Dear design office,

We sell craft and drawing machines through dealers to schools, studios and home users. They keep asking for a desktop pen plotter that draws with the customer's own pens, so that a drawing has real ink on real paper. Please design one. We expect to sell 300 a year as kits, put together with ordinary hand tools.

It must draw over a full A4 sheet, 210 by 297 mm. It should also stand over an A3 sheet, or card 2 mm thick, so that the drawing can go anywhere on a larger piece. It gets half a classroom desk: 500 mm wide and 600 mm deep at most, over everything that moves. A pupil carries it, so keep it under 4 kg without its adapter.

Pens are 8 to 12 mm in diameter, at least 120 mm long and up to 50 g. We want 200 mm/s along either axis. Between lines the pen must rise at least 5 mm, within a quarter of a second. A line drawn twice should fall within 0.2 mm of itself. Expect several one-hour drawings a day in a dry room, with no oiling.

Our dealers stock NEMA 17 stepper motors as spares, so please use those: 42 mm face, four M3 holes on a 31 mm square, 22 mm pilot, 5 mm shaft. Power is 12 V from a plug-in adapter, 24 W at most, and drawings arrive by USB. If the power is cut and comes back, nothing may move by itself. A dealer must be able to change a worn pen lift without taking the machine apart.

Parts and materials should cost us no more than 200 euros a kit.

We have saws, a small mill and lathe, a laser cutter, a folding press, a router and printers. Moulders, casters, spring makers, anodisers and board assemblers work for us nearby.

Kind regards,
The product manager

The designer's answer:

**What an A4 page asks for**

The pen needs a little more than 210 by 297 mm of travel, so I aim for 214 by 305. The paper lies on the table and the machine stands over it. The base is therefore open, and the feet must leave more than A3's 297 mm between them.

The moving mass is about 0.93 kg with gantry, head and pen. Reaching 200 mm/s within 10 mm takes 2 m/s², or 0.93 × 2 = 1.9 N. With 5 N allowed for guides, idlers and pen drag, the drive must give about 7 N. Force is easy here. Play, belt routing and space are the real problems.

**Two motors that stay on the frame**

The plain layout carries one motor on the gantry. A stepper of this size weighs 0.23 kg, which adds a quarter to the moving mass, and its four wires must travel too. I fix both motors to the frame and let two crossed belts move the head (CoreXY). Both motors together give X or Y, and one alone gives a diagonal. The price is twelve idlers and two long belts.

A 16-tooth pulley on a 2 mm belt feeds 32 mm a turn. At 200 mm/s that is 375 rpm along an axis and 530 rpm on a diagonal. With 16 microsteps a step, one microstep is 0.01 mm. The motor holds 0.26 N m at 1.3 A. Set to 1 A it holds 0.20 N m, and 0.20 / 0.0051 = 39 N of belt pull. I take 40 N in a strand as the load case for the structure.

Motors outboard of the moving gantry would make the machine about 2 × (209 + 1 + 42) = 504 mm wide, over the limit. They go behind the rear corners instead.

**A frame sized by its own travel**

The width adds up as 214 of travel, 68 of head, two gantry plates reaching 38 inward and two gaps of 1 mm: 360 mm between the side beams' middles. The side beams are 20 × 40 × 450 slotted aluminium profile, on two 20 × 20 × 380 crossbars.

For all the profiles, gantry beam included, steel tube with 2 mm walls in the same outside sizes weighs about 3.0 kg. Rails, blocks and motors add 1.3 kg, which already breaks the 4 kg limit. The aluminium weighs about half as much, and its slots take nearly every screw without drilling.

The 40 mm beams stiffen the rails' support but raise the head. The pen hangs 62 mm below its seat, which leaves the line's accuracy open.

**Guides that hold a pen tip far below them**

Two round rods with bushes are cheaper. With 0.03 mm of play and rods 40 mm apart, a tip 80 mm below moves 0.06 mm, and the second axis adds its own. I spend money here on 12 mm miniature ball rails: two for Y and one for X, each with a long block. The left Y rail is the datum, and the gantry sets the right one parallel as it runs past each screw.

The gantry beam hangs between the side beams, 10 mm below the Y blocks' tops. Without that drop the head plate would lie at 101 to 104 mm above the table, in the way of the lower belt at 102.

**Two belt levels and a stack of flat layers**

The belts cross, so they run at 102 and 114 mm. Each idler is two flanged, shielded ball bearings, greased for life. Three acrylic spacers lift each motor plate 15 mm above the beams. Without them the shaft would end at 99 mm, below both belts.

The front idlers stand on blocks that slide along the beams' slots to set tension. Moulded blocks would need two tools. At perhaps 3,000 euros each, that is 20 euros a kit in the first year. I stack one laser-cut 6 mm acrylic layer instead, three high on the left and five on the right, which gives the 12 mm difference.

One M5 at 1.2 N m clamps each block with about 1.2 / (0.2 × 0.005) = 1,200 N. At a friction of 0.2 it holds 240 N, against 2 × 40 = 80 N from the belt. A 15 mm washer keeps the acrylic at 1,200 / 155 = 8 MPa. As acrylic creeps, a trial must show that 80 / 0.2 = 400 N lasts.

Both belts end on two M4 screws in the head plate. In a stall along X one post takes both: 40 × (17.8 + 5.8) / 3.04 = 310 MPa at the thread root above its nut. Common A2-70 stainless yields at 450 MPa. That is over two thirds of yield, and a reason to keep the drivers at 1 A. Preload in belts and nut comes on top and must be added before release, or the posts thickened.

**Lifting the pen with nine grams**

A third stepper would about double the 0.2 kg head and cost more than a hobby servo. The servo lies on its side, and its horn pushes up under a nylon shoe on the pen slide. The slide runs on a 7 mm rail with 12 mm between stops. From 5 to 75 degrees the horn lifts it 10 mm. Upright it would lift 10.5, so no setting can stall the servo against the stop.

Slide and pen weigh about 1 N and the spring adds 0.2 N as the lift begins, so the horn needs about 1.2 × 12.7 = 15 N mm, or 20 with friction, of the servo's rated 50. With the pen down the horn stands clear of the shoe, and weight and spring alone press the pen on the paper.

The seat is a 120 degree vee with two lands and a thumbscrew. It takes pens of 6 to 14 mm.

**Processes for 300 kits**

No piece needs its own tool. Profiles are sawn. Plates are laser-cut from 3 mm 5052 aluminium and tapped where a thread saves a nut. Spacers and layers are laser-cut acrylic, and screw heads and nuts reach them only through metal. Idler sleeves are turned from bar. The pen seat and servo mount are milled from 6061 flat bar, and the shoe is printed in nylon powder. Metal profiles and plates are anodised black. Rails, bearings, belts, motors, servo and screws are bought.

**Leads and stopping**

The controller sits on a plate behind the rear crossbar. Motor leads lie in that crossbar's slot under clips. The servo lead arches to the head in a spiral wrap about 470 mm long. The far front corner is 415 mm away in a straight line, so there is little to spare for its end bends. It must be lengthened if they don't fit.

The board has a fuse, a supply switch and a 5 V regulator for the servo. When 12 V disappears, a divider pulls the controller's abort input low, which ends the job and locks it. Of this board's parts, only the switch and the sockets for motors and servo are modelled yet; the rest must be added before release.

**Building and mending it**

Slot nuts go in as the frame is built; then come the left rail, motors and front blocks. The gantry is built aside and lowered onto its blocks. The lower belt is threaded before the upper one, and both are tensioned to the same note to leave the gantry square. The head is built up on its carriage from the plate outward, because the servo later covers one of the plate's screws. Its horn goes on while the kit's own controller holds the pen-down pulse, on a command sent by USB. The controller and its leads are therefore fitted before the head, which spares the builder a servo tester. No belt is on yet, so the motors can't move the gantry, and the adapter is unplugged as soon as the horn is on. Two bolts release the whole pen unit and lay horn and servo open.

**Check against the brief**

- A4 area: met, 214 × 305 mm.
- A3 sheet and 2 mm card: met, 308 mm between the feet and 3 mm under the controller plate. To be drawn on all over, an A3 sheet goes in from the side.
- Desk space: met, 418 × 517 mm.
- Mass under 4 kg: met by estimate, 3.3 to 3.6 kg.
- Pens: met. Diameters run from 6 to 14 mm, a pen reaches both lands from 107 mm length, and 50 g is within the lift's torque.
- 200 mm/s: to be tested, since motor torque falls with speed.
- Lift: met by calculation, at least 8 mm with the slide set up to 2 mm above its lower stop, in 70 / 500 = 0.14 s.
- Repeat within 0.2 mm: to be tested, with the long pen overhang as the main doubt: play and bending must be summed at the tip.
- Daily use without oiling: to be tested. The servo's plastic gears are likely to wear first. The rails' maker must also say how long their grease lasts.
- NEMA 17 motors: met, with the 31 mm hole square and a 22.4 mm pilot opening.
- 12 V: met. 24 W: to be tested at the 1 A setting.
- USB: planned through the controller's own socket, which must still be added to the model.
- No movement when power returns: open, and to be tested. The servo can jump to its pulse when 5 V returns, so the board must hold it and the drivers off until the user restarts.
- Hand tools: met, if we press in the two spring pins before packing. For setting the horn, the kit's own controller gives the pen-down pulse, sent from the computer that later sends the drawings.
- Pen lift service: met, two bolts for the pen unit and two more screws for the servo.
- 200 euros: not costed. Servo lift, stacked layers and tool-free processes serve it. The parts list must be priced before release.

There are no limit switches, guard or separate stop button. Fingers can reach the belts and the gaps beside the head, at up to 2 × 39 = 78 N. This hazard stays open until a risk assessment settles the covers. The user sets the origin by hand and stops the machine at the supply switch. As that sits behind the moving gantry, the adapter has a second switch in its cord, which lies at the user's hand and also cuts both motors and the servo. From the board round the side to the front is about 0.2 + 0.5 = 0.7 m, so this switch sits 0.8 m from the cord's plug. It is rated for 3 A at 12 V DC, above the board's 2.5 A fuse. It comes in the box with the adapter and, like the adapter, isn't modelled. Stop pins catch the gantry at the front while a 14 mm pen is still 1.7 mm from the crossbar. Sideways, the head simply meets the gantry plates 1 mm past its travel.

design.py (build123d, millimetres) builds the pieces and their assembly, and ends with product, the parts list, where each made piece names the folder of its shop programs. Its other words: bodies: what moves as one, the first standing still; joins: how the copies of a body hold; joints: a tree, each at 0 in the pose drawn; holds_by: the pair that keeps a setting, or hand, or load; stops: copies that meet at the end of a range; followers: pushed along until they touch; springs: their two ends; cables: drawn only; order: each copy with the way it comes from, and how far; show: about six seconds of the product at work; comes_out: pulls right out; bends: pressed aside as the other moves; yearly: how many are made in a year; spec: the ratings, loads, sizes and flows of such a product; drives: what moves each axis; tools: tool points with their payload. Part 1 of 3:

FILE: design.py
"""Pen plotter: a CoreXY gantry on miniature rails, with a servo that lifts the pen."""

import math

from build123d import *

# x runs to the right, y from the frame's front face to the rear, z up from the table.

# ---- Stock
SHEET = 3.04
CLEAR = {2: 2.4, 3: 3.4, 4: 4.5, 5: 5.5}  # clearance holes by thread
PITCH = {2: 0.4, 3: 0.5, 4: 0.7, 5: 0.8}
SINK_D = {2: 4.5}  # countersinks for ISO 10642 heads
# Heads and nuts bear on acrylic through large washers only. With M3 tightened to 0.3 N m and M5 to 1.2 N m it bears under 10 MPa.
WASHER = {3: (3.2, 9, 0.8), 5: (5.3, 15, 1)}  # ISO 7093: bore, diameter, thickness
LOCK_WASHER = {3: (3.1, 6.2, 0.8), 4: (4.1, 7.6, 0.9)}  # DIN 127, likewise
SIDES = (-1, 1)  # left, right

# ---- Slotted profile, series 20 with slot 6
PROFILE = 20
PROFILE_R = 1.5
SLOT_MOUTH, SLOT_LIP, SLOT_WIDE, SLOT_SIDE, SLOT_FLOOR, SLOT_DEEP = 6.2, 1.6, 11, 3.4, 5.6, 6.1
CORE_D = 4.2  # core size of M5
CORE_TAP = 12
CAVITY_WALL, CAVITY_WAIST = 1.8, 6

# ---- Frame
SPAN = 360  # between the side beams' middles
DEPTH = 450
FOOT_H, FOOT_D, FOOT_TIP, FOOT_SEAT, FOOT_X = 15, 20, 15, 5, 164
RISER_L = 50
STRAP_W, STRAP_L, REAR_STRAP_X = 18, 40, 144
RAIL_X = SPAN / 2
CROSSBAR_L = SPAN + PROFILE
CROSSBAR_Z = FOOT_H + PROFILE / 2
CROSSBAR_YS = (PROFILE / 2, DEPTH - PROFILE / 2)
BEAM_Z = FOOT_H + 2 * PROFILE
BEAM_TOP = BEAM_Z + PROFILE
RISER_X = RAIL_X - PROFILE / 2 - RISER_L / 2

# ---- Miniature guides: 12 with long blocks for X and Y, 7 for the pen
GUIDE = dict(w=12, h=8, waist=10, pitch=25, hole=3.5, head=6, sink=4.5, top=13, gap=3, wide=27, long=45.4, steel=32.4, along=20, across=20, m=3, deep=3.5)
LIFT_GUIDE = dict(w=7, h=4.8, waist=5.8, pitch=15, hole=2.4, head=4.2, sink=2.3, top=8, gap=1.5, wide=17, long=22.5, steel=13.5, along=8, across=12, m=2, deep=2.5)
Y_RAIL_L, Y_RAIL_START, Y_RAIL_END, Y_RAIL_SCREWED = 366, 63, 10, (0, 3, 6, 11, 14)  # END: to the first hole; SCREWED: holes that take a screw
X_RAIL_L, X_RAIL_START, X_RAIL_END, X_RAIL_SCREWED = 275, -141, 12.5, (0, 3, 8, 10)
STOP_Y, STOP_L = 61, 18  # the Y blocks meet the stop pins while a pen of 14 is still 1.7 from the front crossbar

# ---- Pose and travel
GANTRY_Y, GANTRY_FRONT, GANTRY_REAR = 272, 92, 397
HEAD_X, HEAD_REACH = 10, 107

# ---- Belts: GT2, 6 wide, on two levels
BELT_W, BELT_PITCH, BELT_BACK, BELT_LAND, BELT_TIP = 6, 2, 0.38, 0.25, 1  # back, land and tooth tip from the pitch line
TOOTH_ROOT, TOOTH_TOP = 1.2, 0.5
LOOP_TEETH = 9  # from a post to beyond its tie: this much of a belt rides on the head
BELT_FOLD = BELT_TIP + BELT_LAND + 0.1  # between the pitch lines where a belt is folded on itself, its teeth in mesh
LOW_Z, HIGH_Z = 102, 114  # riding on its idlers' lower flanges, the lower belt is 1.3 above the block screws' heads
SMALL_BEARING = dict(bore=4, ring=6.7, d=13, flange=15)  # F624ZZ
LARGE_BEARING = dict(bore=5, ring=8.4, d=16, flange=18)  # F625ZZ
BEARING_W, FLANGE_T, BALL_D, RACE_DEEP, SHIELD_DEEP = 5, 1, 2, 0.4, 0.6
IDLER_H = 2 * BEARING_W
PULLEY_TEETH, PULLEY_D, PULLEY_HUB, PULLEY_FACE = 16, 13, 5, 7
SET_SCREW_L = 3
PULLEY_R = PULLEY_TEETH * BELT_PITCH / math.tau
PULLEY_L = PULLEY_HUB + PULLEY_FACE + 2 * FLANGE_T
PULLEY_MID = PULLEY_HUB + FLANGE_T + PULLEY_FACE / 2
SPACER_D, POST_D, SPACER_BORE, SPACER_L, SPACER_EDGE = 7.938, 6.35, 4.2, 2, 0.2  # bar of 5/16 and 1/4 inch
LONG_SPACER_L = 4
POST_L = LONG_SPACER_L + HIGH_Z - LOW_Z
ON_BACK = SMALL_BEARING["d"] / 2 + BELT_BACK  # pitch radii of the belt on the idlers
ON_TEETH = SMALL_BEARING["d"] / 2 + BELT_TIP
ON_FRONT = LARGE_BEARING["d"] / 2 + BELT_BACK

# ---- Front idler blocks: they slide along the slot to tension the belts
LAYER_T, LAYER_W, LAYER_NOSE, LAYER_TAIL, LAYER_NOSE_R, LAYER_TAIL_R = 6, 19, 9, 38, 7, 3  # NOSE, TAIL: from the idler
LAYERS = {-1: 3, 1: 5}
FRONT_IDLER_Y, LAYER_SCREW = -8, 30
WASHER_T = WASHER[5][2]
FRONT_SPACER_D, FRONT_SPACER_BORE = 9.525, 5.2  # it brings the front idler to its belt's level
FRONT_SPACER_L = LOW_Z - BEARING_W - (BEAM_TOP + LAYERS[-1] * LAYER_T + WASHER_T)

# ---- Motors (NEMA 17) and their brackets
MOTOR_X, MOTOR_Y = 146.5, 476.5
MOTOR_S, MOTOR_L, MOTOR_CORNER, MOTOR_HOLES, MOTOR_PILOT, MOTOR_FRONT, MOTOR_REAR = 42.3, 34, 4.5, 31, 22, 8, 9
SHAFT_D, SHAFT_L, SHAFT_FLAT = 5, 24, 2
ROTOR_D, YOKE_D, MOTOR_BEARING_D = 22, 36, 16
SOCKET_W, SOCKET_H, SOCKET_OUT, SOCKET_Z, PLUG_OUT = 16, 6, 4, -29, 1
MOTOR_SPACER_T, MOTOR_SPACERS = 5, 3
MOTOR_PLATE_IN, MOTOR_PLATE_REAR, MOTOR_PLATE_R = 21, 22.5, 4  # from the motor's axis
MOTOR_PLATE_OUT = RAIL_X + PROFILE / 2 - MOTOR_X
MOTOR_PLATE_FRONT = MOTOR_Y - DEPTH + PROFILE
BRACKET_XS = (MOTOR_X - RAIL_X, -13.5, 13.5)  # screws, inward from the motor's axis
SCREW_SHIM = 1.5  # under the head of an M5 x 25: it fills its slot nut and stays off the slot's floor
MOTOR_Z = BEAM_TOP + MOTOR_SPACERS * MOTOR_SPACER_T
MOTOR_PLATE_TOP = MOTOR_Z + SHEET
FORWARD_IDLER_Y, CORNER_IDLER_Y = MOTOR_Y - MOTOR_HOLES / 2, MOTOR_Y + MOTOR_HOLES / 2

# ---- Gantry; places on its end plates are (inward from the Y rail, rearward from the X rail)
GANTRY_BEAM_L, GANTRY_BEVEL = 338, 10  # its ends are sawn back at the top to clear the Y blocks
END_OUT, END_IN, END_W, END_R = 29, 38, 62, 5
UNDERPLATE_T, GANTRY_SPACER_T, GANTRY_SPACERS, GANTRY_SPACER_W = 4, 5, 2, 22.5
BELT_LINE = -3.5  # where the belts cross the gantry
OUTER_IDLER = (0, BELT_LINE + ON_BACK)
INNER_IDLER = (17.5, BELT_LINE - ON_TEETH)  # its standoff clears the block screw at any angle; the belt's length stays within 0.02 over the travel
BLOCK_HOLES = [(i * GUIDE["across"] / 2, k * GUIDE["along"] / 2) for i in SIDES for k in SIDES]
BEAM_HOLES = [(20, 0), (32, 0)]
STACK_HOLES = [(32, k * 21) for k in SIDES]
SPARE_HOLES, SPARE_D = [(20, k * 25) for k in SIDES], 4
TAB_HOLE, TAB_D = (-20, 0), 7
TAB_PINHOLES, PINHOLE_D = [(x, k * 26) for x in (-25.5, -17.5) for k in SIDES], 2.5
TIE_SLOTS, TIE_SLOT = [(0, k * 24) for k in SIDES], (9, 2.5)
STANDOFF_FLATS, STANDOFF_L, GANTRY_SHIM = 6, (SPACER_L + HIGH_Z - LOW_Z) / 2, 0.5  # two standoffs stand under each high idler
UNDERPLATE_Z = BEAM_TOP + GUIDE["top"]
END_PLATE_Z = UNDERPLATE_Z + UNDERPLATE_T
END_PLATE_TOP = END_PLATE_Z + SHEET
GANTRY_TOP = UNDERPLATE_Z - GANTRY_SPACERS * GANTRY_SPACER_T

# ---- Head; x from its middle, y from the X rail
HEAD_W, HEAD_L, HEAD_R = 68, 60, 5
HEAD_Z = GANTRY_TOP + GUIDE["top"]
HEAD_TOP = HEAD_Z + SHEET
HEAD_SLOTS, HEAD_SLOT = [(k * 30.5, BELT_LINE) for k in SIDES], (11, 2.5)
HEAD_HOLES, HEAD_HOLE_D = [(i * 28, k * 19.5) for i in SIDES for k in SIDES], 5
BELT_POST_X, BELT_POST_TOP, BELT_TIE_X = 26, 120, 33
BELT_POSTS = [(k * BELT_POST_X, BELT_LINE - BELT_FOLD / 2) for k in SIDES]
TAILS = {(HIGH_Z, -1): (46, 5), (LOW_Z, -1): (44, 4), (HIGH_Z, 1): (39, 0), (LOW_Z, 1): (51, 5)}  # each belt's cut end: out from the middle, and forward
TIE_W, TIE_T, TIE_HEAD = 2.5, 1, (4.7, 4.5, 3.4)
MOUNT_W, MOUNT_T, MOUNT_H = 50, 6.35, 23.812  # flat bar of 1/4 x 15/16 inch, on edge
MOUNT_FRONT = -HEAD_L / 2
MOUNT_REAR = MOUNT_FRONT + MOUNT_T
MOUNT_SCREWS, MOUNT_TAP, MOUNT_CORE = [(k * 22, MOUNT_FRONT + MOUNT_T / 2) for k in SIDES], 6, 7  # from below, into its edge
MOUNT_WINDOW, MOUNT_WINDOW_R = (23.6, 13.8), 1.7  # for the servo

# Upright plates of the head; places on them are (x, height above the table)
BACK_W, BACK_LOW, BACK_HIGH, PLATE_R = 50, 68, 118, 3.5
BACK_FRONT = MOUNT_FRONT - SHEET
HEAD_BOLTS = [(7.5, 114), (-14, 106.5)]  # the first one's head is also the slide's upper stop; a key reaches the second through the slide plate
LIFT_RAIL_L, LIFT_RAIL_TOP, LIFT_RAIL_END = 46, 117, 4
LIFT_RAIL_HOLES = [(0, LIFT_RAIL_TOP - LIFT_RAIL_END - k * LIFT_GUIDE["pitch"]) for k in range(3)]
LIFT_BLOCK_Z, STOP_HEAD_D = 88, 5.5
LIFT_STOP = (7.5, LIFT_BLOCK_Z - (LIFT_GUIDE["long"] + STOP_HEAD_D) / 2)
LIFT_TRAVEL = HEAD_BOLTS[0][1] - LIFT_STOP[1] - STOP_HEAD_D - LIFT_GUIDE["long"]
CABLE_PLATE_W, CABLE_PLATE_LOW, CABLE_PLATE_HIGH, CABLE_PLATE_NOTCH = 40, 99.5, 135, (-9.5, 110.6)  # the notch clears the servo
CABLE_PLATE_HOLES, SMALL_D = [(-15.5, 131), (0, 131), (15.5, 131), (0, 123.5), (-15.5, 117)], 3.2
CABLE_SLOTS, CABLE_SLOT = [(k * 8.5, 123.5) for k in SIDES], (5.6, 3.2)
CABLE_EYE, CABLE_EYE_D = (3.5, 118.5), 4
SLIDE_W, SLIDE_LOW, SLIDE_HIGH = 51, 67, 112
SLIDE_REAR = BACK_FRONT - LIFT_GUIDE["top"]
SLIDE_FRONT = SLIDE_REAR - SHEET
SLIDE_BLOCK_HOLES = [(i * LIFT_GUIDE["across"] / 2, LIFT_BLOCK_Z + k * LIFT_GUIDE["along"] / 2) for i in SIDES for k in SIDES]
SLIDE_EYES, SLIDE_EYE_D = [(k * 15.5, 90.5) for k in SIDES], 6.2
SPRING_PIN, SHOE_SCREW = [(k * 21, 95) for k in SIDES]
SHOE_PEG = (21, 81)
SLIDE_PINHOLES = [(-21, 81), SHOE_PEG, (-15, 76), (21, 76)]
SLIDE_SCREWS = [(14, 106.5), (-12, 83.5)]  # for an accessory bracket
PIN_D, PIN_L, PIN_NECK, PIN_HOLE = 3, 10, 1.8, 2.98
SPRING_ANCHOR = (SPRING_PIN[0], 72.5)
SPRING_D, SPRING_WIRE, SPRING_COILS, SPRING_FREE = 4, 0.3, 30, 15
SPRING_L = SPRING_PIN[1] - SPRING_ANCHOR[1] - PIN_D
SPRING_Y = (BACK_FRONT + SLIDE_REAR) / 2

# Servo, 9 g size, on its side behind the back plate
SERVO_AT = (12.5, 104)
SERVO_L, SERVO_W, SERVO_AXIS, SERVO_UP, SERVO_DOWN = 22.8, 12.2, 6.1, 6.8, 15.9
SERVO_EARS, SERVO_EAR_T, SERVO_HOLES = 32.3, 2.5, 27.8
SERVO_COLLAR, SERVO_COLLAR_H, SERVO_GEAR, SERVO_GEAR_AT, SPLINE_D, SPLINE_H = 11.6, 4, 5.6, -6.6, 4.8, 3
SERVO_MID = SERVO_AXIS - SERVO_L / 2
SERVO_Y = MOUNT_REAR + SERVO_EAR_T
MOUNT_WINDOW_AT = (SERVO_AT[0] + SERVO_MID, SERVO_AT[1])
SERVO_SCREWS = [(MOUNT_WINDOW_AT[0] + k * SERVO_HOLES / 2, SERVO_AT[1]) for k in SIDES]
HORN_REACH, HORN_W, HORN_T, HORN_REST, HORN_SWING = 14.5, 3.6, 1.5, 5, 70  # REST: above level, with the pen down

# Lift shoe, behind the slide plate. The horn's tip pushes straight up under its shelf: 10 of lift, for 20 N mm with a pen of 50 g.
# An upright horn lifts it 10.5 of the slide's 12, so no setting of horn or pulse stalls the servo on the stop.
SHELF_LEFT, SHELF_Z, SHELF_T, SHELF_OUT = 11, 108, 3, 7
SHOE_W, SHOE_T, SHOE_LOW, SHOE_RELIEF, PEG_D, PEG_L = 8, 2, 78, 6.5, 2.2, 2.5

# Pen seat; depths count forward from the slide plate
SEAT_W, SEAT_LOW, SEAT_HIGH, SEAT_WEB, SEAT_DEEP = 19, 62, 106.5, 3, 9.5
VEE_ANGLE, VEE_W, VEE_TOP, VEE_BOTTOM = 120, 18, 3, 6  # TOP, BOTTOM: heights of the two notched lands
VEE_DEEP = VEE_W / 2 / math.tan(math.radians(VEE_ANGLE / 2))
ARM_Z, ARM_H, ARM_OUT, ARM_T, ARM_DEEP, ARM_BAR, ARM_END, ARM_R = 85.5, 10, 11.5, 4, 30, 4, -7.5, 4
ARM_ROOT_R = 1.8  # the cutter's radius where the arm leaves the web
SEAT_SCREWS = [(0, 100.3), (0, 72)]
KNOB_D, KNOB_T, KNOB_L, KNOB_OUT = 10, 3.5, 20, 36.5
PEN_D = 10

# ---- Controller; places on its plate are (x, height above the table)
PANEL_LEFT, PANEL_RIGHT, PANEL_LOW, PANEL_HIGH, PANEL_R = -33.5, 76.5, 3, 68, 5
PANEL_SLOT_AT, PANEL_SLOT = (-11.5, 42), (7.3, 32)
PANEL_TIE_HOLE = (-24.5, 38.5)
PANEL_HOLES = [PANEL_TIE_HOLE, (-13.5, 64), (-7, 60.5), (59, 60.5), (67, 63.5), (67, 38)]
PANEL_SCREWS = [(x, CROSSBAR_Z) for x in (-25, 70.5)]
BOARD_HOLES = [(-1.5, 44.5), (48.5, 60), (-1.5, 9), (60.5, 9)]
BOARD_W, BOARD_H, BOARD_T, BOARD_AT, BOARD_R, BOARD_STANDOFF, BOARD_STUD = 70, 59, 1.6, (29.5, 34.5), 2, 6, 3
BOARD_Y = DEPTH + SHEET + BOARD_STANDOFF
XH_PITCH, XH_END, XH_W, XH_H, XH_WALL, XH_FLOOR, XH_MATED = 2.5, 2.45, 5.75, 7, 0.8, 1.5, 9.8  # XH wire-to-board connectors
MOTOR_SOCKETS, SERVO_SOCKET = [(9.5, 13), (38, 13)], (24, 10.5)  # left motor, right motor
SWITCH_AT = (10, 57)  # the underside of its rim; the rocker faces up at the board's top edge, clear of all plugs and leads
SWITCH_RIM, SWITCH_CASE, SWITCH_WELL = (15, 10.5, 1.5), (13.2, 8.2, 8.5), (11.2, 6.8, 5.5)
SWITCH_PITCH, SWITCH_LEGS, ROCKER_TILT = 5, 10, 11  # LEGS: from the rim down to where they enter the board
SWITCH_LUG, SWITCH_FOOT = (0.6, 3.8, 1.2), 1  # two soldered steel lugs and a moulded foot take the finger's push off the legs
SWITCH_LUG_PITCH, SWITCH_LUG_DOWN, SWITCH_LUG_HOLE = 7, 1.5, 1.6  # DOWN: from the rim

# ---- Leads
WIRE_D, PH_PITCH = 1.1, 2
WRAP_D, WRAP_PITCH, SEAM_D, SEAM_PROUD = 9, 14, 1, 0.15
MOTOR_PINS = (1, 3, 4, 6)  # the ways of the motor's six-way socket that its two coils end on
CLIP_X, CLIP_L, CLIP_W, CLIP_T, CLIP_BARB = 110, 12, 8, 0.5, 0.3  # clips keep the motors' leads in the slot
PLUG_GRIP = 0.06  # a plug is this much wider than its socket
WRAP_LOW, WRAP_HEAD_Z = 32, 118  # the ends of the spiral wrap
WRAP_FREE = (120, 290)  # along it from its foot: the stretch that bends as the head moves
WRAP_BULGE, BULGE_D = (338, 360), 12  # here it covers the plug between the servo's lead and its extension
WRAP_FOOT = (PANEL_LEFT - WRAP_D / 2 - 0.2, DEPTH + WRAP_D / 2 + 0.5)  # the spiral wrap stands beside the plate's left edge
WRAP_HEAD_Y = MOUNT_REAR + SHEET + WRAP_D / 2 + 0.2

UP = (Align.CENTER, Align.CENTER, Align.MIN)
DOWN = (Align.CENTER, Align.CENTER, Align.MAX)


# ================================================================ Profiles

def profile_section(cells):
    """20 wide and one or two cells high, with a T-slot in each free side of each cell."""
    half = [(SLOT_MOUTH / 2, 0), (SLOT_MOUTH / 2, SLOT_LIP), (SLOT_WIDE / 2, SLOT_LIP), (SLOT_WIDE / 2, SLOT_SIDE), (SLOT_FLOOR / 2, SLOT_DEEP)]
    slot = half + [(-x, y) for x, y in half[::-1]]
    cores = [(k - (cells - 1) / 2) * PROFILE for k in range(cells)]
    mouths = [Location((k * PROFILE / 2, y), k * 90) for y in cores for k in SIDES] + [Location((0, k * cells * PROFILE / 2), 90 + k * 90) for k in SIDES]
    with BuildSketch() as section:
        RectangleRounded(PROFILE, cells * PROFILE, PROFILE_R)
        with Locations(*mouths):
            Polygon(*slot, align=None, mode=Mode.SUBTRACT)
        with Locations(*[(0, y) for y in cores]):
            Circle(CORE_D / 2, mode=Mode.SUBTRACT)
        if cells == 2:  # the cavity between the two cores
            x, y = PROFILE / 2 - CAVITY_WALL, CAVITY_WAIST / 2
            quarter = [(x, y), (SLOT_FLOOR / 2 + SLOT_DEEP - y, y), (SLOT_FLOOR / 2, SLOT_DEEP)]
            upper = quarter + [(-x, y) for x, y in quarter[::-1]]
            Polygon(*upper, *[(-x, -y) for x, y in upper], align=None, mode=Mode.SUBTRACT)
    return section.sketch


def profile(cells, length):
    with BuildPart() as bar:
        extrude(profile_section(cells), amount=length / 2, both=True)
    return bar.part


def make_side_beam():
    with BuildPart() as beam:
        add(profile(2, DEPTH))
        with Locations((0, -PROFILE / 2, DEPTH / 2)):
            Cylinder(5 / 2, CORE_TAP, align=DOWN, mode=Mode.SUBTRACT)  # M5 in the lower core, for the front strap
    return beam.part


def make_crossbar():
    return profile(1, CROSSBAR_L)


def make_riser():
    return profile(2, RISER_L)


def make_gantry_beam():
    with BuildPart() as beam:
        add(profile(1, GANTRY_BEAM_L))
        for k in SIDES:
            split(bisect_by=Plane((0, -PROFILE / 2, k * GANTRY_BEAM_L / 2), z_dir=(0, math.tan(math.radians(GANTRY_BEVEL)), k)), keep=Keep.BOTTOM)
    return beam.part


# ================================================================ Plates

def outline(x0, x1, y0, y1, radius):
    """A rounded rectangle by its four edges."""
    with BuildSketch() as plate:
        with Locations(((x0 + x1) / 2, (y0 + y1) / 2)):
            RectangleRounded(x1 - x0, y1 - y0, radius)
    return plate.sketch


def circles(d, places):
    with BuildSketch() as holes:
        with Locations(*places):
            Circle(d / 2)
    return holes.sketch


def make_strap():
    with BuildPart() as strap:
        with BuildSketch():
            RectangleRounded(STRAP_W, STRAP_L, 1)
            with GridLocations(1, PROFILE, 1, 2):
                Circle(CLEAR[5] / 2, mode=Mode.SUBTRACT)
        extrude(amount=SHEET)
    return strap.part


def make_idler_block_layer():
    with BuildPart() as layer:
        with BuildSketch() as plan:
            with Locations((0, (LAYER_TAIL - LAYER_NOSE) / 2)):
                Rectangle(LAYER_W, LAYER_NOSE + LAYER_TAIL)
            fillet(plan.vertices().group_by(Axis.Y)[0], LAYER_NOSE_R)
            fillet(plan.vertices().group_by(Axis.Y)[-1], LAYER_TAIL_R)
            add(circles(5.2, [(0, 0), (0, LAYER_SCREW)]), mode=Mode.SUBTRACT)  # close holes, which line the layers up
        extrude(amount=LAYER_T)
    return layer.part


def make_motor_spacer():
    with BuildPart() as spacer:
        with BuildSketch():
            add(outline(-MOTOR_PLATE_OUT, MOTOR_PLATE_IN, -PROFILE / 2, PROFILE / 2, 2))
            add(circles(CLEAR[5], [(x, 0) for x in BRACKET_XS]), mode=Mode.SUBTRACT)
        extrude(amount=MOTOR_SPACER_T)
    return spacer.part


def make_motor_plate():
    """As it lies on the left; the right one is turned over."""
    with BuildPart() as plate:
        with BuildSketch():
            add(outline(-MOTOR_PLATE_OUT, MOTOR_PLATE_IN, -MOTOR_PLATE_FRONT, MOTOR_PLATE_REAR, MOTOR_PLATE_R))
            Circle(MOTOR_PILOT / 2 + 0.2, mode=Mode.SUBTRACT)  # NEMA 17 face: pilot 22, four M3 on a 31 square
            with GridLocations(MOTOR_HOLES, MOTOR_HOLES, 2, 2):
                Circle(CLEAR[3] / 2, mode=Mode.SUBTRACT)
            add(circles(CLEAR[5], [(x, PROFILE / 2 - MOTOR_PLATE_FRONT) for x in BRACKET_XS]), mode=Mode.SUBTRACT)
            add(circles(SPACER_BORE, [(MOTOR_X - RAIL_X, y - MOTOR_Y) for y in (FORWARD_IDLER_Y, CORNER_IDLER_Y)]), mode=Mode.SUBTRACT)
        extrude(amount=SHEET)
    return plate.part


def gantry_end():
    """What the gantry plate and its underplate have in common."""
    with BuildSketch() as plan:
        add(outline(-END_OUT, END_IN, -END_W / 2, END_W / 2, END_R))
        add(circles(CLEAR[3], BLOCK_HOLES + BEAM_HOLES + STACK_HOLES), mode=Mode.SUBTRACT)
        add(circles(SPARE_D, SPARE_HOLES), mode=Mode.SUBTRACT)
        add(circles(TAB_D, [TAB_HOLE]), mode=Mode.SUBTRACT)
    return plan.sketch


def make_gantry_plate():
    """As it lies on the left; the right one is turned over."""
    with BuildPart() as plate:
        with BuildSketch():
            add(gantry_end())
            add(circles(4, [OUTER_IDLER, INNER_IDLER]), mode=Mode.SUBTRACT)  # tapped M4
            add(circles(PINHOLE_D, TAB_PINHOLES), mode=Mode.SUBTRACT)
            with Locations(*TIE_SLOTS):
                SlotOverall(*TIE_SLOT, mode=Mode.SUBTRACT)
        extrude(amount=SHEET)
    return plate.part


def make_gantry_underplate():
    with BuildPart() as plate:
        with BuildSketch():
            add(gantry_end())
            add(circles(CLEAR[4], [OUTER_IDLER, INNER_IDLER]), mode=Mode.SUBTRACT)  # for the idler screws' tips
        extrude(amount=UNDERPLATE_T)
    return plate.part


def make_gantry_spacer():
    with BuildPart() as spacer:
        with BuildSketch() as plan:
            with Locations((END_IN - GANTRY_SPACER_W / 2, 0)):
                Rectangle(GANTRY_SPACER_W, END_W)
            fillet(plan.vertices().group_by(Axis.X)[-1], END_R)
            fillet(plan.vertices().group_by(Axis.X)[0], 1)
            add(circles(CLEAR[3] + 0.2, BEAM_HOLES + STACK_HOLES), mode=Mode.SUBTRACT)
            add(circles(SPARE_D, SPARE_HOLES), mode=Mode.SUBTRACT)
        extrude(amount=GANTRY_SPACER_T)
    return spacer.part


def make_head_plate():
    with BuildPart() as plate:
        with BuildSketch():
            RectangleRounded(HEAD_W, HEAD_L, HEAD_R)
            add(circles(CLEAR[3], BLOCK_HOLES), mode=Mode.SUBTRACT)
            add(circles(HEAD_HOLE_D, HEAD_HOLES), mode=Mode.SUBTRACT)
            add(circles(4, BELT_POSTS), mode=Mode.SUBTRACT)  # tapped M4
            add(circles(CLEAR[3], MOUNT_SCREWS), mode=Mode.SUBTRACT)
            with Locations(*HEAD_SLOTS):
                SlotOverall(*HEAD_SLOT, rotation=90, mode=Mode.SUBTRACT)
        extrude(amount=SHEET)
    return plate.part


def make_back_plate():
    with BuildPart() as plate:
        with BuildSketch():
            add(outline(-BACK_W / 2, BACK_W / 2, BACK_LOW, BACK_HIGH, PLATE_R))
            add(circles(CLEAR[3], HEAD_BOLTS), mode=Mode.SUBTRACT)
            add(circles(2, LIFT_RAIL_HOLES), mode=Mode.SUBTRACT)  # tapped M2
            add(circles(3, [LIFT_STOP]), mode=Mode.SUBTRACT)  # tapped M3
            add(circles(PIN_HOLE, [SPRING_ANCHOR]), mode=Mode.SUBTRACT)  # reamed 0.02 under the pin
            left, half = SERVO_AT[0] + SERVO_GEAR_AT - SERVO_GEAR / 2 - 0.4, SERVO_COLLAR / 2 + 0.4
            add(outline(left, BACK_W, SERVO_AT[1] - half, SERVO_AT[1] + half, 5), mode=Mode.SUBTRACT)  # the servo's gear cover lies in this notch, and its horn passes through
        extrude(amount=SHEET)
    return plate.part


def make_cable_plate():
    with BuildPart() as plate:
        with BuildSketch():
            add(outline(-CABLE_PLATE_W / 2, CABLE_PLATE_W / 2, CABLE_PLATE_LOW, CABLE_PLATE_HIGH, PLATE_R))
            add(outline(CABLE_PLATE_NOTCH[0], CABLE_PLATE_W, CABLE_PLATE_LOW - PLATE_R, CABLE_PLATE_NOTCH[1], 0.8), mode=Mode.SUBTRACT)
            add(circles(3, HEAD_BOLTS), mode=Mode.SUBTRACT)  # tapped M3
            add(circles(SMALL_D, CABLE_PLATE_HOLES), mode=Mode.SUBTRACT)
            add(circles(CABLE_EYE_D, [CABLE_EYE]), mode=Mode.SUBTRACT)
            with Locations(*CABLE_SLOTS):
                SlotOverall(*CABLE_SLOT, mode=Mode.SUBTRACT)
        extrude(amount=SHEET)
    return plate.part


def make_slide_plate():
    with BuildPart() as plate:
        with BuildSketch():
            add(outline(-SLIDE_W / 2, SLIDE_W / 2, SLIDE_LOW, SLIDE_HIGH, PLATE_R))
            add(circles(SLIDE_EYE_D, SLIDE_EYES), mode=Mode.SUBTRACT)
            add(circles(PINHOLE_D, SLIDE_PINHOLES), mode=Mode.SUBTRACT)
            add(circles(SMALL_D, HEAD_BOLTS[1:]), mode=Mode.SUBTRACT)
            add(circles(3, [*SEAT_SCREWS, *SLIDE_SCREWS, SHOE_SCREW]), mode=Mode.SUBTRACT)  # tapped M3
            add(circles(PIN_HOLE, [SPRING_PIN]), mode=Mode.SUBTRACT)  # reamed 0.02 under the pin
        extrude(amount=SHEET)
        with Locations(*[(x, z, SHEET) for x, z in SLIDE_BLOCK_HOLES]):
            CounterSinkHole(CLEAR[2] / 2, SINK_D[2] / 2, counter_sink_angle=90)
    return plate.part


def make_controller_plate():
    with BuildPart() as plate:
        with BuildSketch():
            add(outline(PANEL_LEFT, PANEL_RIGHT, PANEL_LOW, PANEL_HIGH, PANEL_R))
            add(circles(SMALL_D, PANEL_HOLES), mode=Mode.SUBTRACT)
            add(circles(CLEAR[5], PANEL_SCREWS), mode=Mode.SUBTRACT)
            add(circles(3, BOARD_HOLES), mode=Mode.SUBTRACT)  # tapped M3
            with Locations(PANEL_SLOT_AT):
                RectangleRounded(*PANEL_SLOT, 1.5, mode=Mode.SUBTRACT)
        extrude(amount=SHEET)
    return plate.part


def on_board(x, z):
    """A place on the controller plate, as the board's part side has it."""
    return BOARD_AT[0] - x, z - BOARD_AT[1]


def make_controller_board():
    with BuildPart() as board:
        with BuildSketch():
            RectangleRounded(BOARD_W, BOARD_H, BOARD_R)
            add(circles(SMALL_D, [on_board(*hole) for hole in BOARD_HOLES]), mode=Mode.SUBTRACT)
            add(circles(SWITCH_LUG_HOLE, [on_board(SWITCH_AT[0] + k * SWITCH_LUG_PITCH / 2, SWITCH_AT[1] - SWITCH_LUG_DOWN) for k in SIDES]), mode=Mode.SUBTRACT)
        extrude(amount=BOARD_T)
    return board.part


# ================================================================ Milled, turned, printed and coiled pieces

def make_pen_seat():
    """Its back lies on z = 0; y runs up the pen from the thumbscrew."""
    low, high = SEAT_LOW - ARM_Z, SEAT_HIGH - ARM_Z
    with BuildPart() as seat:
        with Locations((0, (low + high) / 2)):
            Box(SEAT_W, high - low, SEAT_DEEP, align=UP)
        with BuildSketch(Plane.XZ):  # the vee that centres the pen
            Polygon((0, SEAT_DEEP - VEE_DEEP), (VEE_W / 2, SEAT_DEEP), (-VEE_W / 2, SEAT_DEEP), align=None)
        extrude(amount=high - low, both=True, mode=Mode.SUBTRACT)
        with Locations((0, (low + VEE_BOTTOM + high - VEE_TOP) / 2, SEAT_WEB)):  # relief, so that the pen bears on two lands
            Box(SEAT_W, high - low - VEE_TOP - VEE_BOTTOM, SEAT_DEEP, align=UP, mode=Mode.SUBTRACT)
        with BuildSketch(Plane.XZ) as arm:
            inner, under = ARM_OUT - ARM_T, ARM_DEEP - ARM_BAR
            Polygon((inner, 0), (ARM_OUT, 0), (ARM_OUT, ARM_DEEP), (ARM_END, ARM_DEEP), (ARM_END, under), (inner, under), align=None)
            fillet(arm.vertices().group_by(Axis.X)[-1].sort_by(Axis.Y)[-1], ARM_R)
        extrude(amount=ARM_H / 2, both=True)
        with BuildSketch() as root:
            Rectangle(SEAT_W, 2 * ARM_H)
            Rectangle(ARM_OUT, ARM_H, align=(Align.MIN, Align.CENTER))
            fillet([v for v in root.vertices().group_by(Axis.X)[-2] if abs(v.Y) < ARM_H], ARM_ROOT_R)
        extrude(amount=SEAT_WEB)
        with Locations((0, 0, ARM_DEEP)):
            Cylinder(3 / 2, ARM_BAR, align=DOWN, mode=Mode.SUBTRACT)  # tapped M3
        with Locations(*[(x, z - ARM_Z) for x, z in SEAT_SCREWS]):
            Cylinder(CLEAR[3] / 2, SEAT_WEB, align=UP, mode=Mode.SUBTRACT)
    return seat.part


def sleeve(d, length, bore=SPACER_BORE):
    """It bears on a bearing's inner ring, and clears the recessed shield and the outer ring."""
    with BuildPart() as part:
        Cylinder(d / 2, length, align=UP)
        chamfer(part.edges().filter_by(GeomType.CIRCLE), SPACER_EDGE)
        with Locations((0, 0, length)):
            CounterSinkHole(bore / 2, bore / 2 + SPACER_EDGE, counter_sink_angle=90)  # lead-in for the screw
    return part.part


def make_idler_spacer():
    return sleeve(SPACER_D, SPACER_L)


def make_long_idler_spacer():
    return sleeve(SPACER_D, LONG_SPACER_L)


def make_idler_post():
    return sleeve(POST_D, POST_L)


def make_front_spacer():
    return sleeve(FRONT_SPACER_D, FRONT_SPACER_L, FRONT_SPACER_BORE)


def on_mount(x, z):
    """A place on the head's upright plates, as the servo mount has it."""
    return x, z - HEAD_TOP


def make_servo_mount():
    """A bar that stands on the head plate and carries the servo and both upright plates; its rear face lies on z = 0."""
    with BuildPart() as mount:
        with BuildSketch():
            Rectangle(MOUNT_W, MOUNT_H, align=(Align.CENTER, Align.MIN))
            with Locations(on_mount(*MOUNT_WINDOW_AT)):
                RectangleRounded(*MOUNT_WINDOW, MOUNT_WINDOW_R, mode=Mode.SUBTRACT)
            add(circles(2, [on_mount(*hole) for hole in SERVO_SCREWS]), mode=Mode.SUBTRACT)  # tapped M2
            add(circles(CLEAR[3], [on_mount(*hole) for hole in HEAD_BOLTS]), mode=Mode.SUBTRACT)
        extrude(amount=MOUNT_T)
        for d, deep in ((3, MOUNT_TAP), (3 - PITCH[3], MOUNT_CORE)):  # tapped M3
            with BuildSketch(Plane.XZ):
                add(circles(d, [(x, MOUNT_T / 2) for x, _ in MOUNT_SCREWS]))
            extrude(amount=-deep, mode=Mode.SUBTRACT)
    return mount.part


def make_lift_shoe():
    """It lies against the slide plate on z = 0, where a peg clocks it and a screw holds it."""
    right, top = SLIDE_W / 2, SHELF_Z + SHELF_T
    with BuildPart() as shoe:
        with BuildSketch():
            add(outline(right - SHOE_W, right, SHOE_LOW, top, 1))
            add(circles(CLEAR[3], [SHOE_SCREW]), mode=Mode.SUBTRACT)
        extrude(amount=-SHOE_T)
        with BuildSketch():
            add(outline(SHELF_LEFT, right, SHELF_Z, top, 0.3))
        extrude(amount=-SHELF_OUT)
        with Locations(SLIDE_SCREWS[0]):  # room for this screw's head
            Cylinder(SHOE_RELIEF / 2, SHOE_T, align=DOWN, mode=Mode.SUBTRACT)
        with Locations(SHOE_PEG):
            Cylinder(PEG_D / 2, PEG_L, align=UP)
        chamfer(shoe.faces().sort_by(Axis.Z)[-1].edges(), 0.3)
    return shoe.part


def ring(bore, d, thick):
    with BuildPart() as part:
        Cylinder(d / 2, thick, align=UP)
        Hole(bore / 2)
    return part.part


def make_pen_spring():
    return ring(SPRING_D - 2 * SPRING_WIRE, SPRING_D, SPRING_L)


# ================================================================ Bought: screws and nuts

def screw(kind, m, length):
    """ISO7380 button, ISO4762 cap, ISO10642 countersunk or ISO4026 set screw."""
    head, high, key = {
        "ISO7380": {3: (5.7, 1.65, 2), 4: (7.6, 2.2, 2.5), 5: (9.5, 2.75, 3)},
        "ISO4762": {2: (3.8, 2, 1.5), 3: (5.5, 3, 2.5)},
        "ISO10642": {2: (SINK_D[2], 0, 1.3)},
        "ISO4026": {3: (3, 0, 1.5)},
    }[kind][m]
    r, tip = m / 2, 0.12 * m
    with BuildPart() as part:
        with BuildSketch(Plane.XZ):
            with BuildLine():
                shank = [(0, high), (0, -length), (r - tip, -length), (r, tip - length)]
                if kind == "ISO7380":
                    Polyline((0.22 * head, high), *shank, (r, 0), (head / 2, 0), (head / 2, 0.15 * high))
                    RadiusArc((head / 2, 0.15 * high), (0.22 * head, high), -0.55 * head)
                elif kind == "ISO4762":
                    Polyline(*shank, (r, 0), (head / 2, 0), (head / 2, 0.9 * high), (head / 2 - 0.1 * high, high), close=True)
                elif kind == "ISO10642":
                    Polyline(*shank, (r, r - head / 2), (head / 2, 0), close=True)
                else:
                    Polyline(*shank, (r, 0), close=True)
            make_face()
        revolve(axis=Axis.Z)
        with BuildSketch(Plane.XY.offset(high)):
            RegularPolygon(key / 2, 6, major_radius=False)
        extrude(amount=-0.4 * m, mode=Mode.SUBTRACT)
    return part.part


def hexagon(flats, high):
    """A hexagon with turned ends, its flats across x."""
    with BuildPart() as part:
        Cylinder(0.59 * flats, high, align=UP)
        chamfer(part.edges().filter_by(GeomType.CIRCLE), 0.08 * flats)
        with BuildSketch():
            RegularPolygon(flats / 2, 6, major_radius=False, rotation=30)
        extrude(amount=high, mode=Mode.INTERSECT)
    return part.part


def nut(m, flats, high, collar=0):
    with BuildPart() as part:
        add(hexagon(flats, high))
        if collar:  # the nylon insert of a lock nut
            with Locations((0, 0, high)):
                Cone(0.47 * flats, 0.4 * flats, collar, align=UP)
        Hole(m / 2)
    return part.part


def standoff(m, flats, length, stud, deep):
    with BuildPart() as part:
        add(hexagon(flats, length))
        Cylinder(m / 2, stud, align=DOWN)
        with Locations((0, 0, length)):
            Cylinder(m / 2, deep, align=DOWN, mode=Mode.SUBTRACT)
    return part.part


def make_idler_standoff():
    """Unthreaded: the idler's screw runs through it into the gantry plate."""
    with BuildPart() as part:
        add(hexagon(STANDOFF_FLATS, STANDOFF_L))
        Hole(SPACER_BORE / 2)
    return part.part


def slot_nut(m):
    """Hammer nut for slot 6; its shoulders lie on z = 0 and the slot runs along x."""
    with BuildPart() as part:
        with BuildSketch(Plane.YZ):
            Polygon((-5, 0), (-5, -2.1), (-4, -3.1), (4, -3.1), (5, -2.1), (5, 0), align=None)
        extrude(amount=2.9, both=True)
        with BuildSketch() as neck:
            Rectangle(5.8, 5.8)
            fillet([v for v in neck.vertices() if v.X * v.Y > 0], 2.6)
        extrude(amount=1.3)
        Hole(m / 2)
    return part.part


def make_spring_pin():
    """Its neck keeps the spring's hook midway between the two plates."""
    with BuildPart() as pin:
        Cylinder(PIN_D / 2, PIN_L, align=UP)
        chamfer(pin.edges().filter_by(GeomType.CIRCLE), 0.3)
        with Locations((0, 0, MOUNT_FRONT - SPRING_Y - 0.5)):
            add(ring(PIN_NECK, PIN_D, 1), mode=Mode.SUBTRACT)
    return pin.part


def make_thumbscrew():
    with BuildPart() as part:
        Cylinder(KNOB_D / 2, KNOB_T, align=UP)
        chamfer(part.edges().filter_by(GeomType.CIRCLE), 0.3)
        with PolarLocations(KNOB_D / 2, 28):
            Box(0.5, 0.5, KNOB_T, rotation=(0, 0, 45), align=UP, mode=Mode.SUBTRACT)  # straight knurl
        Cylinder(3 / 2, KNOB_L, align=DOWN)
        chamfer(part.faces().sort_by(Axis.Z)[0].edges(), 0.3)
    return part.part


def make_foot():
    with BuildPart() as foot:
        Cone(FOOT_TIP / 2, FOOT_D / 2, FOOT_H, align=DOWN)
        fillet(foot.edges().group_by(Axis.Z)[0], 1.5)
        Hole(4.3 / 2)
        with Locations((0, 0, -FOOT_SEAT)):
            Cylinder(9 / 2, FOOT_H, align=DOWN, mode=Mode.SUBTRACT)
    return foot.part


def make_slot_clip():
    """A length of cover strip for slot 6, along x; its back lies on z = 0 and its barbs catch behind the slot's lips."""
    leg, tip = SLOT_MOUTH / 2, -SLOT_LIP - 1
    half = [(CLIP_W / 2, CLIP_T), (CLIP_W / 2, 0), (leg, 0), (leg, -SLOT_LIP), (leg + CLIP_BARB, -SLOT_LIP), (leg - 0.1, tip), (leg - CLIP_T, tip), (leg - CLIP_T, 0)]
    with BuildPart() as clip:
        with BuildSketch(Plane.YZ):
            Polygon(*half, *[(-y, z) for y, z in half[::-1]], align=None)
        extrude(amount=CLIP_L / 2, both=True)
    return clip.part


def cable_tie(loop, head_at):
    """A strap drawn tight round the outline loop, with its head on the outside at head_at."""
    with BuildPart() as tie:
        with BuildSketch():
            add(loop)
            offset(amount=TIE_T)
            add(loop, mode=Mode.SUBTRACT)
        extrude(amount=TIE_W / 2, both=True)
        with Locations((head_at[0], head_at[1] + TIE_T / 2 + TIE_HEAD[2] / 2)):
            Box(TIE_HEAD[0], TIE_HEAD[2], TIE_HEAD[1])
    return tie.part


def make_belt_tie():
    half = BELT_FOLD / 2 + BELT_BACK
    return cable_tie(outline(-half, half, -BELT_W / 2, BELT_W / 2, 0.05), (0, BELT_W / 2))


def make_head_tie():
    half, top = CABLE_SLOTS[1][0] - CABLE_SLOT[0] / 2 + 0.7, SHEET + WRAP_D + 0.4
    with BuildSketch() as loop:
        with Locations((0, top / 2)):
            Rectangle(2 * half, top)
        fillet(loop.vertices().group_by(Axis.Y)[-1], WRAP_D / 2)
    return cable_tie(loop.sketch, (0, top))


def make_panel_tie():
    left, right, top = WRAP_FOOT[0] - WRAP_D / 2 - 0.2, PANEL_TIE_HOLE[0] - TIE_T / 2, WRAP_D + 0.7
    with BuildSketch() as loop:
        with Locations(((left + right) / 2, top / 2)):
            Rectangle(right - left, top)
        fillet([v for v in loop.vertices() if v.Y > 1 or v.X < PANEL_LEFT], WRAP_D / 2)
    return cable_tie(loop.sketch, ((left + right) / 2, top))


# ================================================================ Bought: guides and bearings

def rail_bar(g, start, length, play=0):
    """The rail's section with its two ball grooves, along x."""
    w, n, h = g["w"] / 2 + play, g["waist"] / 2 + play, g["h"]
    half = [(w, 0), (w, 0.5 * h), (n, 0.62 * h), (n, 0.7 * h), (w, 0.82 * h), (w, 0.95 * h + play), (w - 0.05 * h, h + play)]
    with BuildPart() as bar:
        with BuildSketch(Plane.YZ.offset(start)):
            Polygon(*half, *[(-y, z) for y, z in half[::-1]], align=None)
        extrude(amount=length)
    return bar.part


def rail(g, length, first):
    with BuildPart() as part:
        add(rail_bar(g, 0, length))
        with Locations(*[(first + k * g["pitch"], 0, g["h"]) for k in range(int((length - first - g["head"] / 2) // g["pitch"]) + 1)]):
            CounterBoreHole(g["hole"] / 2, g["head"] / 2, g["sink"])
    return part.part


def rail_block(g):
    with BuildPart() as block:
        with Locations((0, 0, g["top"])):
            Box(g["steel"], g["wide"], g["top"] - g["gap"], align=DOWN)
            chamfer(block.edges().filter_by(Axis.X).group_by(Axis.Z)[-1], 0.3)
            with GridLocations(g["along"], g["across"], 2, 2):
                Cylinder(g["m"] / 2, g["deep"], align=DOWN, mode=Mode.SUBTRACT)
        add(rail_bar(g, -g["long"] / 2, g["long"], 0.05), mode=Mode.SUBTRACT)
        with BuildSketch(Plane.YZ):  # return channels of the two ball rows
            add(circles(0.2 * g["w"], [(k * 0.37 * g["wide"], 0.66 * g["h"]) for k in SIDES]))
        extrude(amount=g["steel"] / 2, both=True, mode=Mode.SUBTRACT)
    return block.part


def rail_block_caps(g):
    """The two plastic caps that turn the balls round, with their wipers, oil holes and sunk screws."""
    cap = (g["long"] - g["steel"]) / 2
    with BuildPart() as caps:
        with Locations(*[(k * (g["steel"] + cap) / 2, 0, g["gap"]) for k in SIDES]):
            Box(cap, g["wide"] - 0.4, g["top"] - g["gap"] - 0.5, align=UP)
        add(rail_bar(g, -g["long"] / 2, g["long"], 0.05), mode=Mode.SUBTRACT)
        with BuildSketch(Plane.YZ):
            add(circles(0.15 * g["w"], [(0, (g["h"] + g["top"] - 0.5) / 2)]))
        extrude(amount=g["long"] / 2, both=True, mode=Mode.SUBTRACT)
        head = 0.11 * g["wide"]
        with Locations(*[Location((i * g["long"] / 2, k * 0.31 * g["wide"], g["top"] - head), (0, i * 90, 0)) for i in SIDES for k in SIDES]):
            Cylinder(0.6 * head, 0.4 * head, align=DOWN, mode=Mode.SUBTRACT)
            Cylinder(head / 2, 0.4 * head, align=DOWN)
            for size in ((0.6, 0.15), (0.15, 0.6)):  # cross recess
                Box(size[0] * head, size[1] * head, 0.2 * head, align=DOWN, mode=Mode.SUBTRACT)
    return caps.part


def ball_row(b, play=0):
    """The ring that the balls sweep."""
    with BuildPart() as balls:
        with Locations((0, 0, BEARING_W / 2)):
            Torus(b["ring"] / 2 - RACE_DEEP + BALL_D / 2, BALL_D / 2 - play)
    return balls.part


def bearing_inner(b):
    with BuildPart() as inner:
        add(ring(b["bore"], b["ring"], BEARING_W))
        add(ball_row(b), mode=Mode.SUBTRACT)
    return inner.part


def bearing_outer(b):
    """Flanged outer ring with its balls and two recessed shields; the flange lies on z = 0."""
    r, lip, core = b["d"] / 2, b["d"] / 2 - 1.1, b["ring"] / 2 + 0.03
    with BuildPart() as outer:
        with BuildSketch(Plane.XZ):
            Polygon((core, SHIELD_DEEP), (lip, SHIELD_DEEP), (lip, 0), (b["flange"] / 2, 0), (b["flange"] / 2, FLANGE_T), (r, FLANGE_T), (r, BEARING_W - 0.2), (r - 0.2, BEARING_W),
                    (lip, BEARING_W), (lip, BEARING_W - SHIELD_DEEP), (core, BEARING_W - SHIELD_DEEP), align=None)
        revolve(axis=Axis.Z)
        add(ball_row(b, 0.03))
    return outer.part

# ================================================================ Bought: motors, connectors, pulleys and servo

def motor_slice(top, high):
    with BuildPart() as part:
        with Locations((0, 0, top)):
            Box(MOTOR_S, MOTOR_S, high, align=DOWN)
        chamfer(part.edges().filter_by(Axis.Z), MOTOR_CORNER)
    return part.part


def make_motor_caps():
    """The flange lies on z = 0; the socket looks along +x."""
    with BuildPart() as caps:
        add(motor_slice(0, MOTOR_FRONT))
        add(motor_slice(MOTOR_REAR - MOTOR_L, MOTOR_REAR))
        Cylinder(MOTOR_PILOT / 2, 2, align=UP)
        with Locations((0, 0, -MOTOR_L / 2)):
            Cylinder(YOKE_D / 2, MOTOR_L - 11, mode=Mode.SUBTRACT)  # room for the coil ends
            Cylinder(MOTOR_BEARING_D / 2, MOTOR_L - 2, mode=Mode.SUBTRACT)  # bearing seats
        Hole(SHAFT_D / 2 + 1.5)
        with GridLocations(MOTOR_HOLES, MOTOR_HOLES, 2, 2):
            Cylinder(3 / 2, 4.5, align=DOWN, mode=Mode.SUBTRACT)
        with Locations((MOTOR_S / 2, 0, SOCKET_Z)):
            Box(4, SOCKET_W, SOCKET_H, mode=Mode.SUBTRACT)
    return caps.part


def make_motor_stator():
    """A laminated yoke with eight poles."""
    high = MOTOR_L - MOTOR_FRONT - MOTOR_REAR
    with BuildPart() as stator:
        add(motor_slice(-MOTOR_FRONT, high))
        with BuildSketch(Plane.XY.offset(-MOTOR_FRONT)):
            Circle(YOKE_D / 2)
            Circle(ROTOR_D / 2 + 1.6, mode=Mode.SUBTRACT)
            with PolarLocations(YOKE_D / 2 - 3, 8):
                Rectangle(7, 3.6, mode=Mode.SUBTRACT)
            with PolarLocations(ROTOR_D / 2 + 1, 8, start_angle=22.5):
                Rectangle(3, 1.8)
            Circle(ROTOR_D / 2 + 0.1)
        extrude(amount=-high, mode=Mode.SUBTRACT)
    return stator.part


def make_motor_coils():
    high = MOTOR_L - MOTOR_FRONT - MOTOR_REAR
    with BuildPart() as coils:
        with BuildSketch(Plane.YZ.offset(ROTOR_D / 2 + 2)):
            with Locations((0, -MOTOR_FRONT - high / 2)):
                RectangleRounded(8, high + 4.4, 2.2)
                Rectangle(3.6, high, mode=Mode.SUBTRACT)
        coil = extrude(amount=4, mode=Mode.PRIVATE)
        with PolarLocations(0, 8):
            add(coil)
    return coils.part


def make_motor_bearings():
    """Two 625 ball bearings."""
    with BuildPart() as bearings:
        with Locations((0, 0, -1 - BEARING_W), (0, 0, 1 - MOTOR_L)):
            add(ring(SHAFT_D + 0.06, MOTOR_BEARING_D, BEARING_W))
    return bearings.part


def make_motor_rotor():
    """Shaft with a flat toward +x, and two toothed pole cups on a magnet."""
    middle = -(MOTOR_L + MOTOR_FRONT - MOTOR_REAR) / 2
    with BuildPart() as rotor:
        with Locations((0, 0, SHAFT_L)):
            Cylinder(SHAFT_D / 2, SHAFT_L + MOTOR_L - 1, align=DOWN)
        chamfer(rotor.edges().group_by(Axis.Z)[-1], 0.3)
        with Locations((SHAFT_FLAT + 1, 0, SHAFT_L)):
            Box(2, SHAFT_D, 15, align=DOWN, mode=Mode.SUBTRACT)
        with Locations((0, 0, -MOTOR_L / 2)):
            Cylinder(4, MOTOR_L - 2 * (1 + BEARING_W) - 0.1)
        with Locations((0, 0, middle)):
            Cylinder(ROTOR_D / 2 - 1, 2)
        for k in SIDES:  # 50 teeth each, half a tooth apart
            with BuildSketch(Plane.XY.offset(middle + k * 4.5)):
                Polygon(*[Vector(ROTOR_D / 2 - 0.6 * ((n + (k > 0)) % 2), 0).rotate(Axis.Z, 3.6 * n) for n in range(100)], align=None)
            extrude(amount=3.5, both=True)
    return rotor.part


def make_motor_socket():
    with BuildPart() as socket:
        with Locations((MOTOR_S / 2 + SOCKET_OUT / 2 - 1, 0, SOCKET_Z)):
            Box(SOCKET_OUT + 2, SOCKET_W, SOCKET_H)
        with Locations((MOTOR_S / 2 + SOCKET_OUT / 2, 0, SOCKET_Z)):
            Box(SOCKET_OUT, SOCKET_W - 2, SOCKET_H - 2, mode=Mode.SUBTRACT)
            with Locations((0, 0, SOCKET_H / 2 - 0.5)):
                Box(SOCKET_OUT, 6, 1, mode=Mode.SUBTRACT)  # keyway
    return socket.part


def make_motor_plug():
    with BuildPart() as plug:
        with Locations((MOTOR_S / 2 + (SOCKET_OUT + PLUG_OUT) / 2, 0, SOCKET_Z)):
            Box(SOCKET_OUT + PLUG_OUT, SOCKET_W - 2 + PLUG_GRIP, SOCKET_H - 2)
            with Locations((0, 0, SOCKET_H / 2 - 0.6)):
                Box(SOCKET_OUT + PLUG_OUT, 5.8, 0.8)  # key
    return plug.part


def xh_length(ways):
    return (ways - 1) * XH_PITCH + 2 * XH_END


def xh_socket(ways):
    with BuildPart() as socket:
        Box(xh_length(ways), XH_W, XH_H, align=UP)
        add(xh_plug(ways, 0), mode=Mode.SUBTRACT)
    return socket.part


def xh_plug(ways, grip=PLUG_GRIP):
    """As it sits in its socket; two ribs on one side key it."""
    with BuildPart() as plug:
        with Locations((0, 0, XH_FLOOR)):
            Box(xh_length(ways) - 2 * XH_WALL + grip, XH_W - 2 * XH_WALL, XH_MATED - XH_FLOOR, align=UP)
        with Locations(*[(k * (ways - 1) * XH_PITCH / 2, (XH_W - XH_WALL) / 2, XH_H / 2) for k in SIDES]):
            Box(1, XH_WALL, XH_MATED - XH_H / 2, align=UP)
        with Locations((0, 0, XH_MATED)):
            Box(xh_length(ways), XH_W - 2 * XH_WALL, 0.8, align=DOWN)  # finger grip
    return plug.part


def make_switch_case():
    """The rim's underside lies on z = 0; two legs are bent to the board, which lies at -y; two lugs go through it, and a foot rests on it."""
    with BuildPart() as case:
        Box(*SWITCH_RIM, align=UP)
        fillet(case.edges().filter_by(Axis.Z), 1)
        Box(*SWITCH_CASE, align=DOWN)
        with Locations((0, 0, SWITCH_RIM[2])):
            Box(*SWITCH_WELL, align=DOWN, mode=Mode.SUBTRACT)
        with Locations((0, 0, SWITCH_RIM[2] / 2)):
            Cylinder(0.65, SWITCH_WELL[1] + 0.9, rotation=(90, 0, 0), mode=Mode.SUBTRACT)  # for the rocker's pivots
        with Locations(*[(k * SWITCH_PITCH / 2, 0.2, -SWITCH_LEGS) for k in SIDES]):
            Box(0.8, 0.4, SWITCH_LEGS - SWITCH_CASE[2], align=(Align.CENTER, Align.MAX, Align.MIN))
            Box(0.8, SWITCH_RIM[1] / 2 + 0.2, 0.4, align=(Align.CENTER, Align.MAX, Align.CENTER))
        with Locations(*[(k * SWITCH_LUG_PITCH / 2, -SWITCH_CASE[1] / 2, -SWITCH_LUG_DOWN) for k in SIDES]):
            Box(*SWITCH_LUG, align=(Align.CENTER, Align.MAX, Align.CENTER))
        with Locations((0, -SWITCH_CASE[1] / 2, -SWITCH_CASE[2])):
            Box(SWITCH_CASE[0], (SWITCH_RIM[1] - SWITCH_CASE[1]) / 2, SWITCH_FOOT, align=(Align.CENTER, Align.MAX, Align.MIN))
    return case.part


def make_switch_rocker():
    """Level, with its pivots along y."""
    r, low = SWITCH_WELL[0] / 2 - 0.15, SWITCH_RIM[2] / 2 + 0.3
    high = low + r * math.tan(math.radians(ROCKER_TILT))
    with BuildPart() as rocker:
        with BuildSketch(Plane.XZ):
            Circle(r)
            Polygon((0, low), (-r, high), (-r, -2), (r, -2), (r, high), align=None, mode=Mode.INTERSECT)
        extrude(amount=SWITCH_WELL[1] / 2 - 0.15, both=True)
        Cylinder(0.6, SWITCH_WELL[1] + 0.8, rotation=(90, 0, 0))
    return rocker.part


def make_pulley():
    """GT2, with the hub's end on z = 0."""
    outside = PULLEY_R - BELT_LAND
    with BuildPart() as pulley:
        Cylinder(PULLEY_D / 2, PULLEY_HUB + FLANGE_T, align=UP)
        with Locations((0, 0, PULLEY_L)):
            Cylinder(PULLEY_D / 2, FLANGE_T, align=DOWN)
        with BuildSketch(Plane.XY.offset(PULLEY_HUB + FLANGE_T)):
            Circle(outside)
            with PolarLocations(outside, PULLEY_TEETH):
                Polygon((0.1, 0.68), (-0.78, 0.35), (-0.78, -0.35), (0.1, -0.68), align=None, mode=Mode.SUBTRACT)
        extrude(amount=PULLEY_FACE)
        Hole(SHAFT_D / 2)
        for plane in (Plane.YZ, Plane.XZ):
            with BuildSketch(plane):
                add(circles(3, [(0, PULLEY_HUB / 2)]))
            extrude(amount=PULLEY_D, mode=Mode.SUBTRACT)
    return pulley.part


def make_servo():
    """The ears' underside lies on z = 0, the output stands on z and the lead leaves at +x."""
    with BuildPart() as case:
        with Locations((SERVO_MID, 0, SERVO_UP)):
            Box(SERVO_L, SERVO_W, SERVO_UP + SERVO_DOWN, align=DOWN)
        fillet(case.edges().filter_by(Axis.Z), 0.6)
        with BuildSketch():
            with Locations((SERVO_MID, 0)):
                RectangleRounded(SERVO_EARS, SERVO_W, 1)
                with GridLocations(SERVO_HOLES, 1, 2, 1):
                    Circle(CLEAR[2] / 2, mode=Mode.SUBTRACT)
        extrude(amount=SERVO_EAR_T)
        with BuildSketch(Plane.XY.offset(SERVO_UP)):
            Circle(SERVO_COLLAR / 2)
            add(circles(SERVO_GEAR, [(SERVO_GEAR_AT, 0)]))
        extrude(amount=SERVO_COLLAR_H)
        with Locations((0, 0, SERVO_UP + SERVO_COLLAR_H)):
            Hole(SPLINE_D / 2 + 0.05, 3)
    return case.part


def make_servo_output():
    with BuildPart() as output:
        with Locations((0, 0, SERVO_UP + SERVO_COLLAR_H + SPLINE_H)):
            Cylinder(SPLINE_D / 2, SPLINE_H + 2.9, align=DOWN)
            with PolarLocations(SPLINE_D / 2, 21):
                Box(0.5, 0.3, SPLINE_H - 0.4, align=DOWN, mode=Mode.SUBTRACT)
    return output.part


def make_servo_horn():
    """A single arm along +x, with the head of its screw."""
    low = SERVO_UP + SERVO_COLLAR_H + 0.5
    top = low + SPLINE_H + 0.7
    with BuildPart() as horn:
        with Locations((0, 0, low)):
            Cylinder(SPLINE_D / 2 + 1.1, top - low, align=UP)
            Cylinder(SPLINE_D / 2, SPLINE_H - 0.5, align=UP, mode=Mode.SUBTRACT)
        with BuildSketch(Plane.XY.offset(top)):
            with Locations(((SPLINE_D / 2 + HORN_REACH) / 2, 0)):
                SlotOverall(HORN_REACH - SPLINE_D / 2, HORN_W)
            add(circles(1, [(HORN_REACH - 2 * k, 0) for k in range(1, 5)]), mode=Mode.SUBTRACT)
        extrude(amount=-HORN_T)
        with Locations((0, 0, top)):
            Cylinder(1.8, 1, align=UP)
    return horn.part


# ================================================================ Bought: belts
# A belt's way is a list of wheels (x, y, pitch radius). The teeth lie on its left, so a positive radius is a
# wheel that the teeth run on, a negative one a wheel behind its back, and zero a plain point.

def beside(wheel, heading, inward):
    x, y, r = wheel
    return x + (r - inward) * math.sin(heading), y - (r - inward) * math.cos(heading)
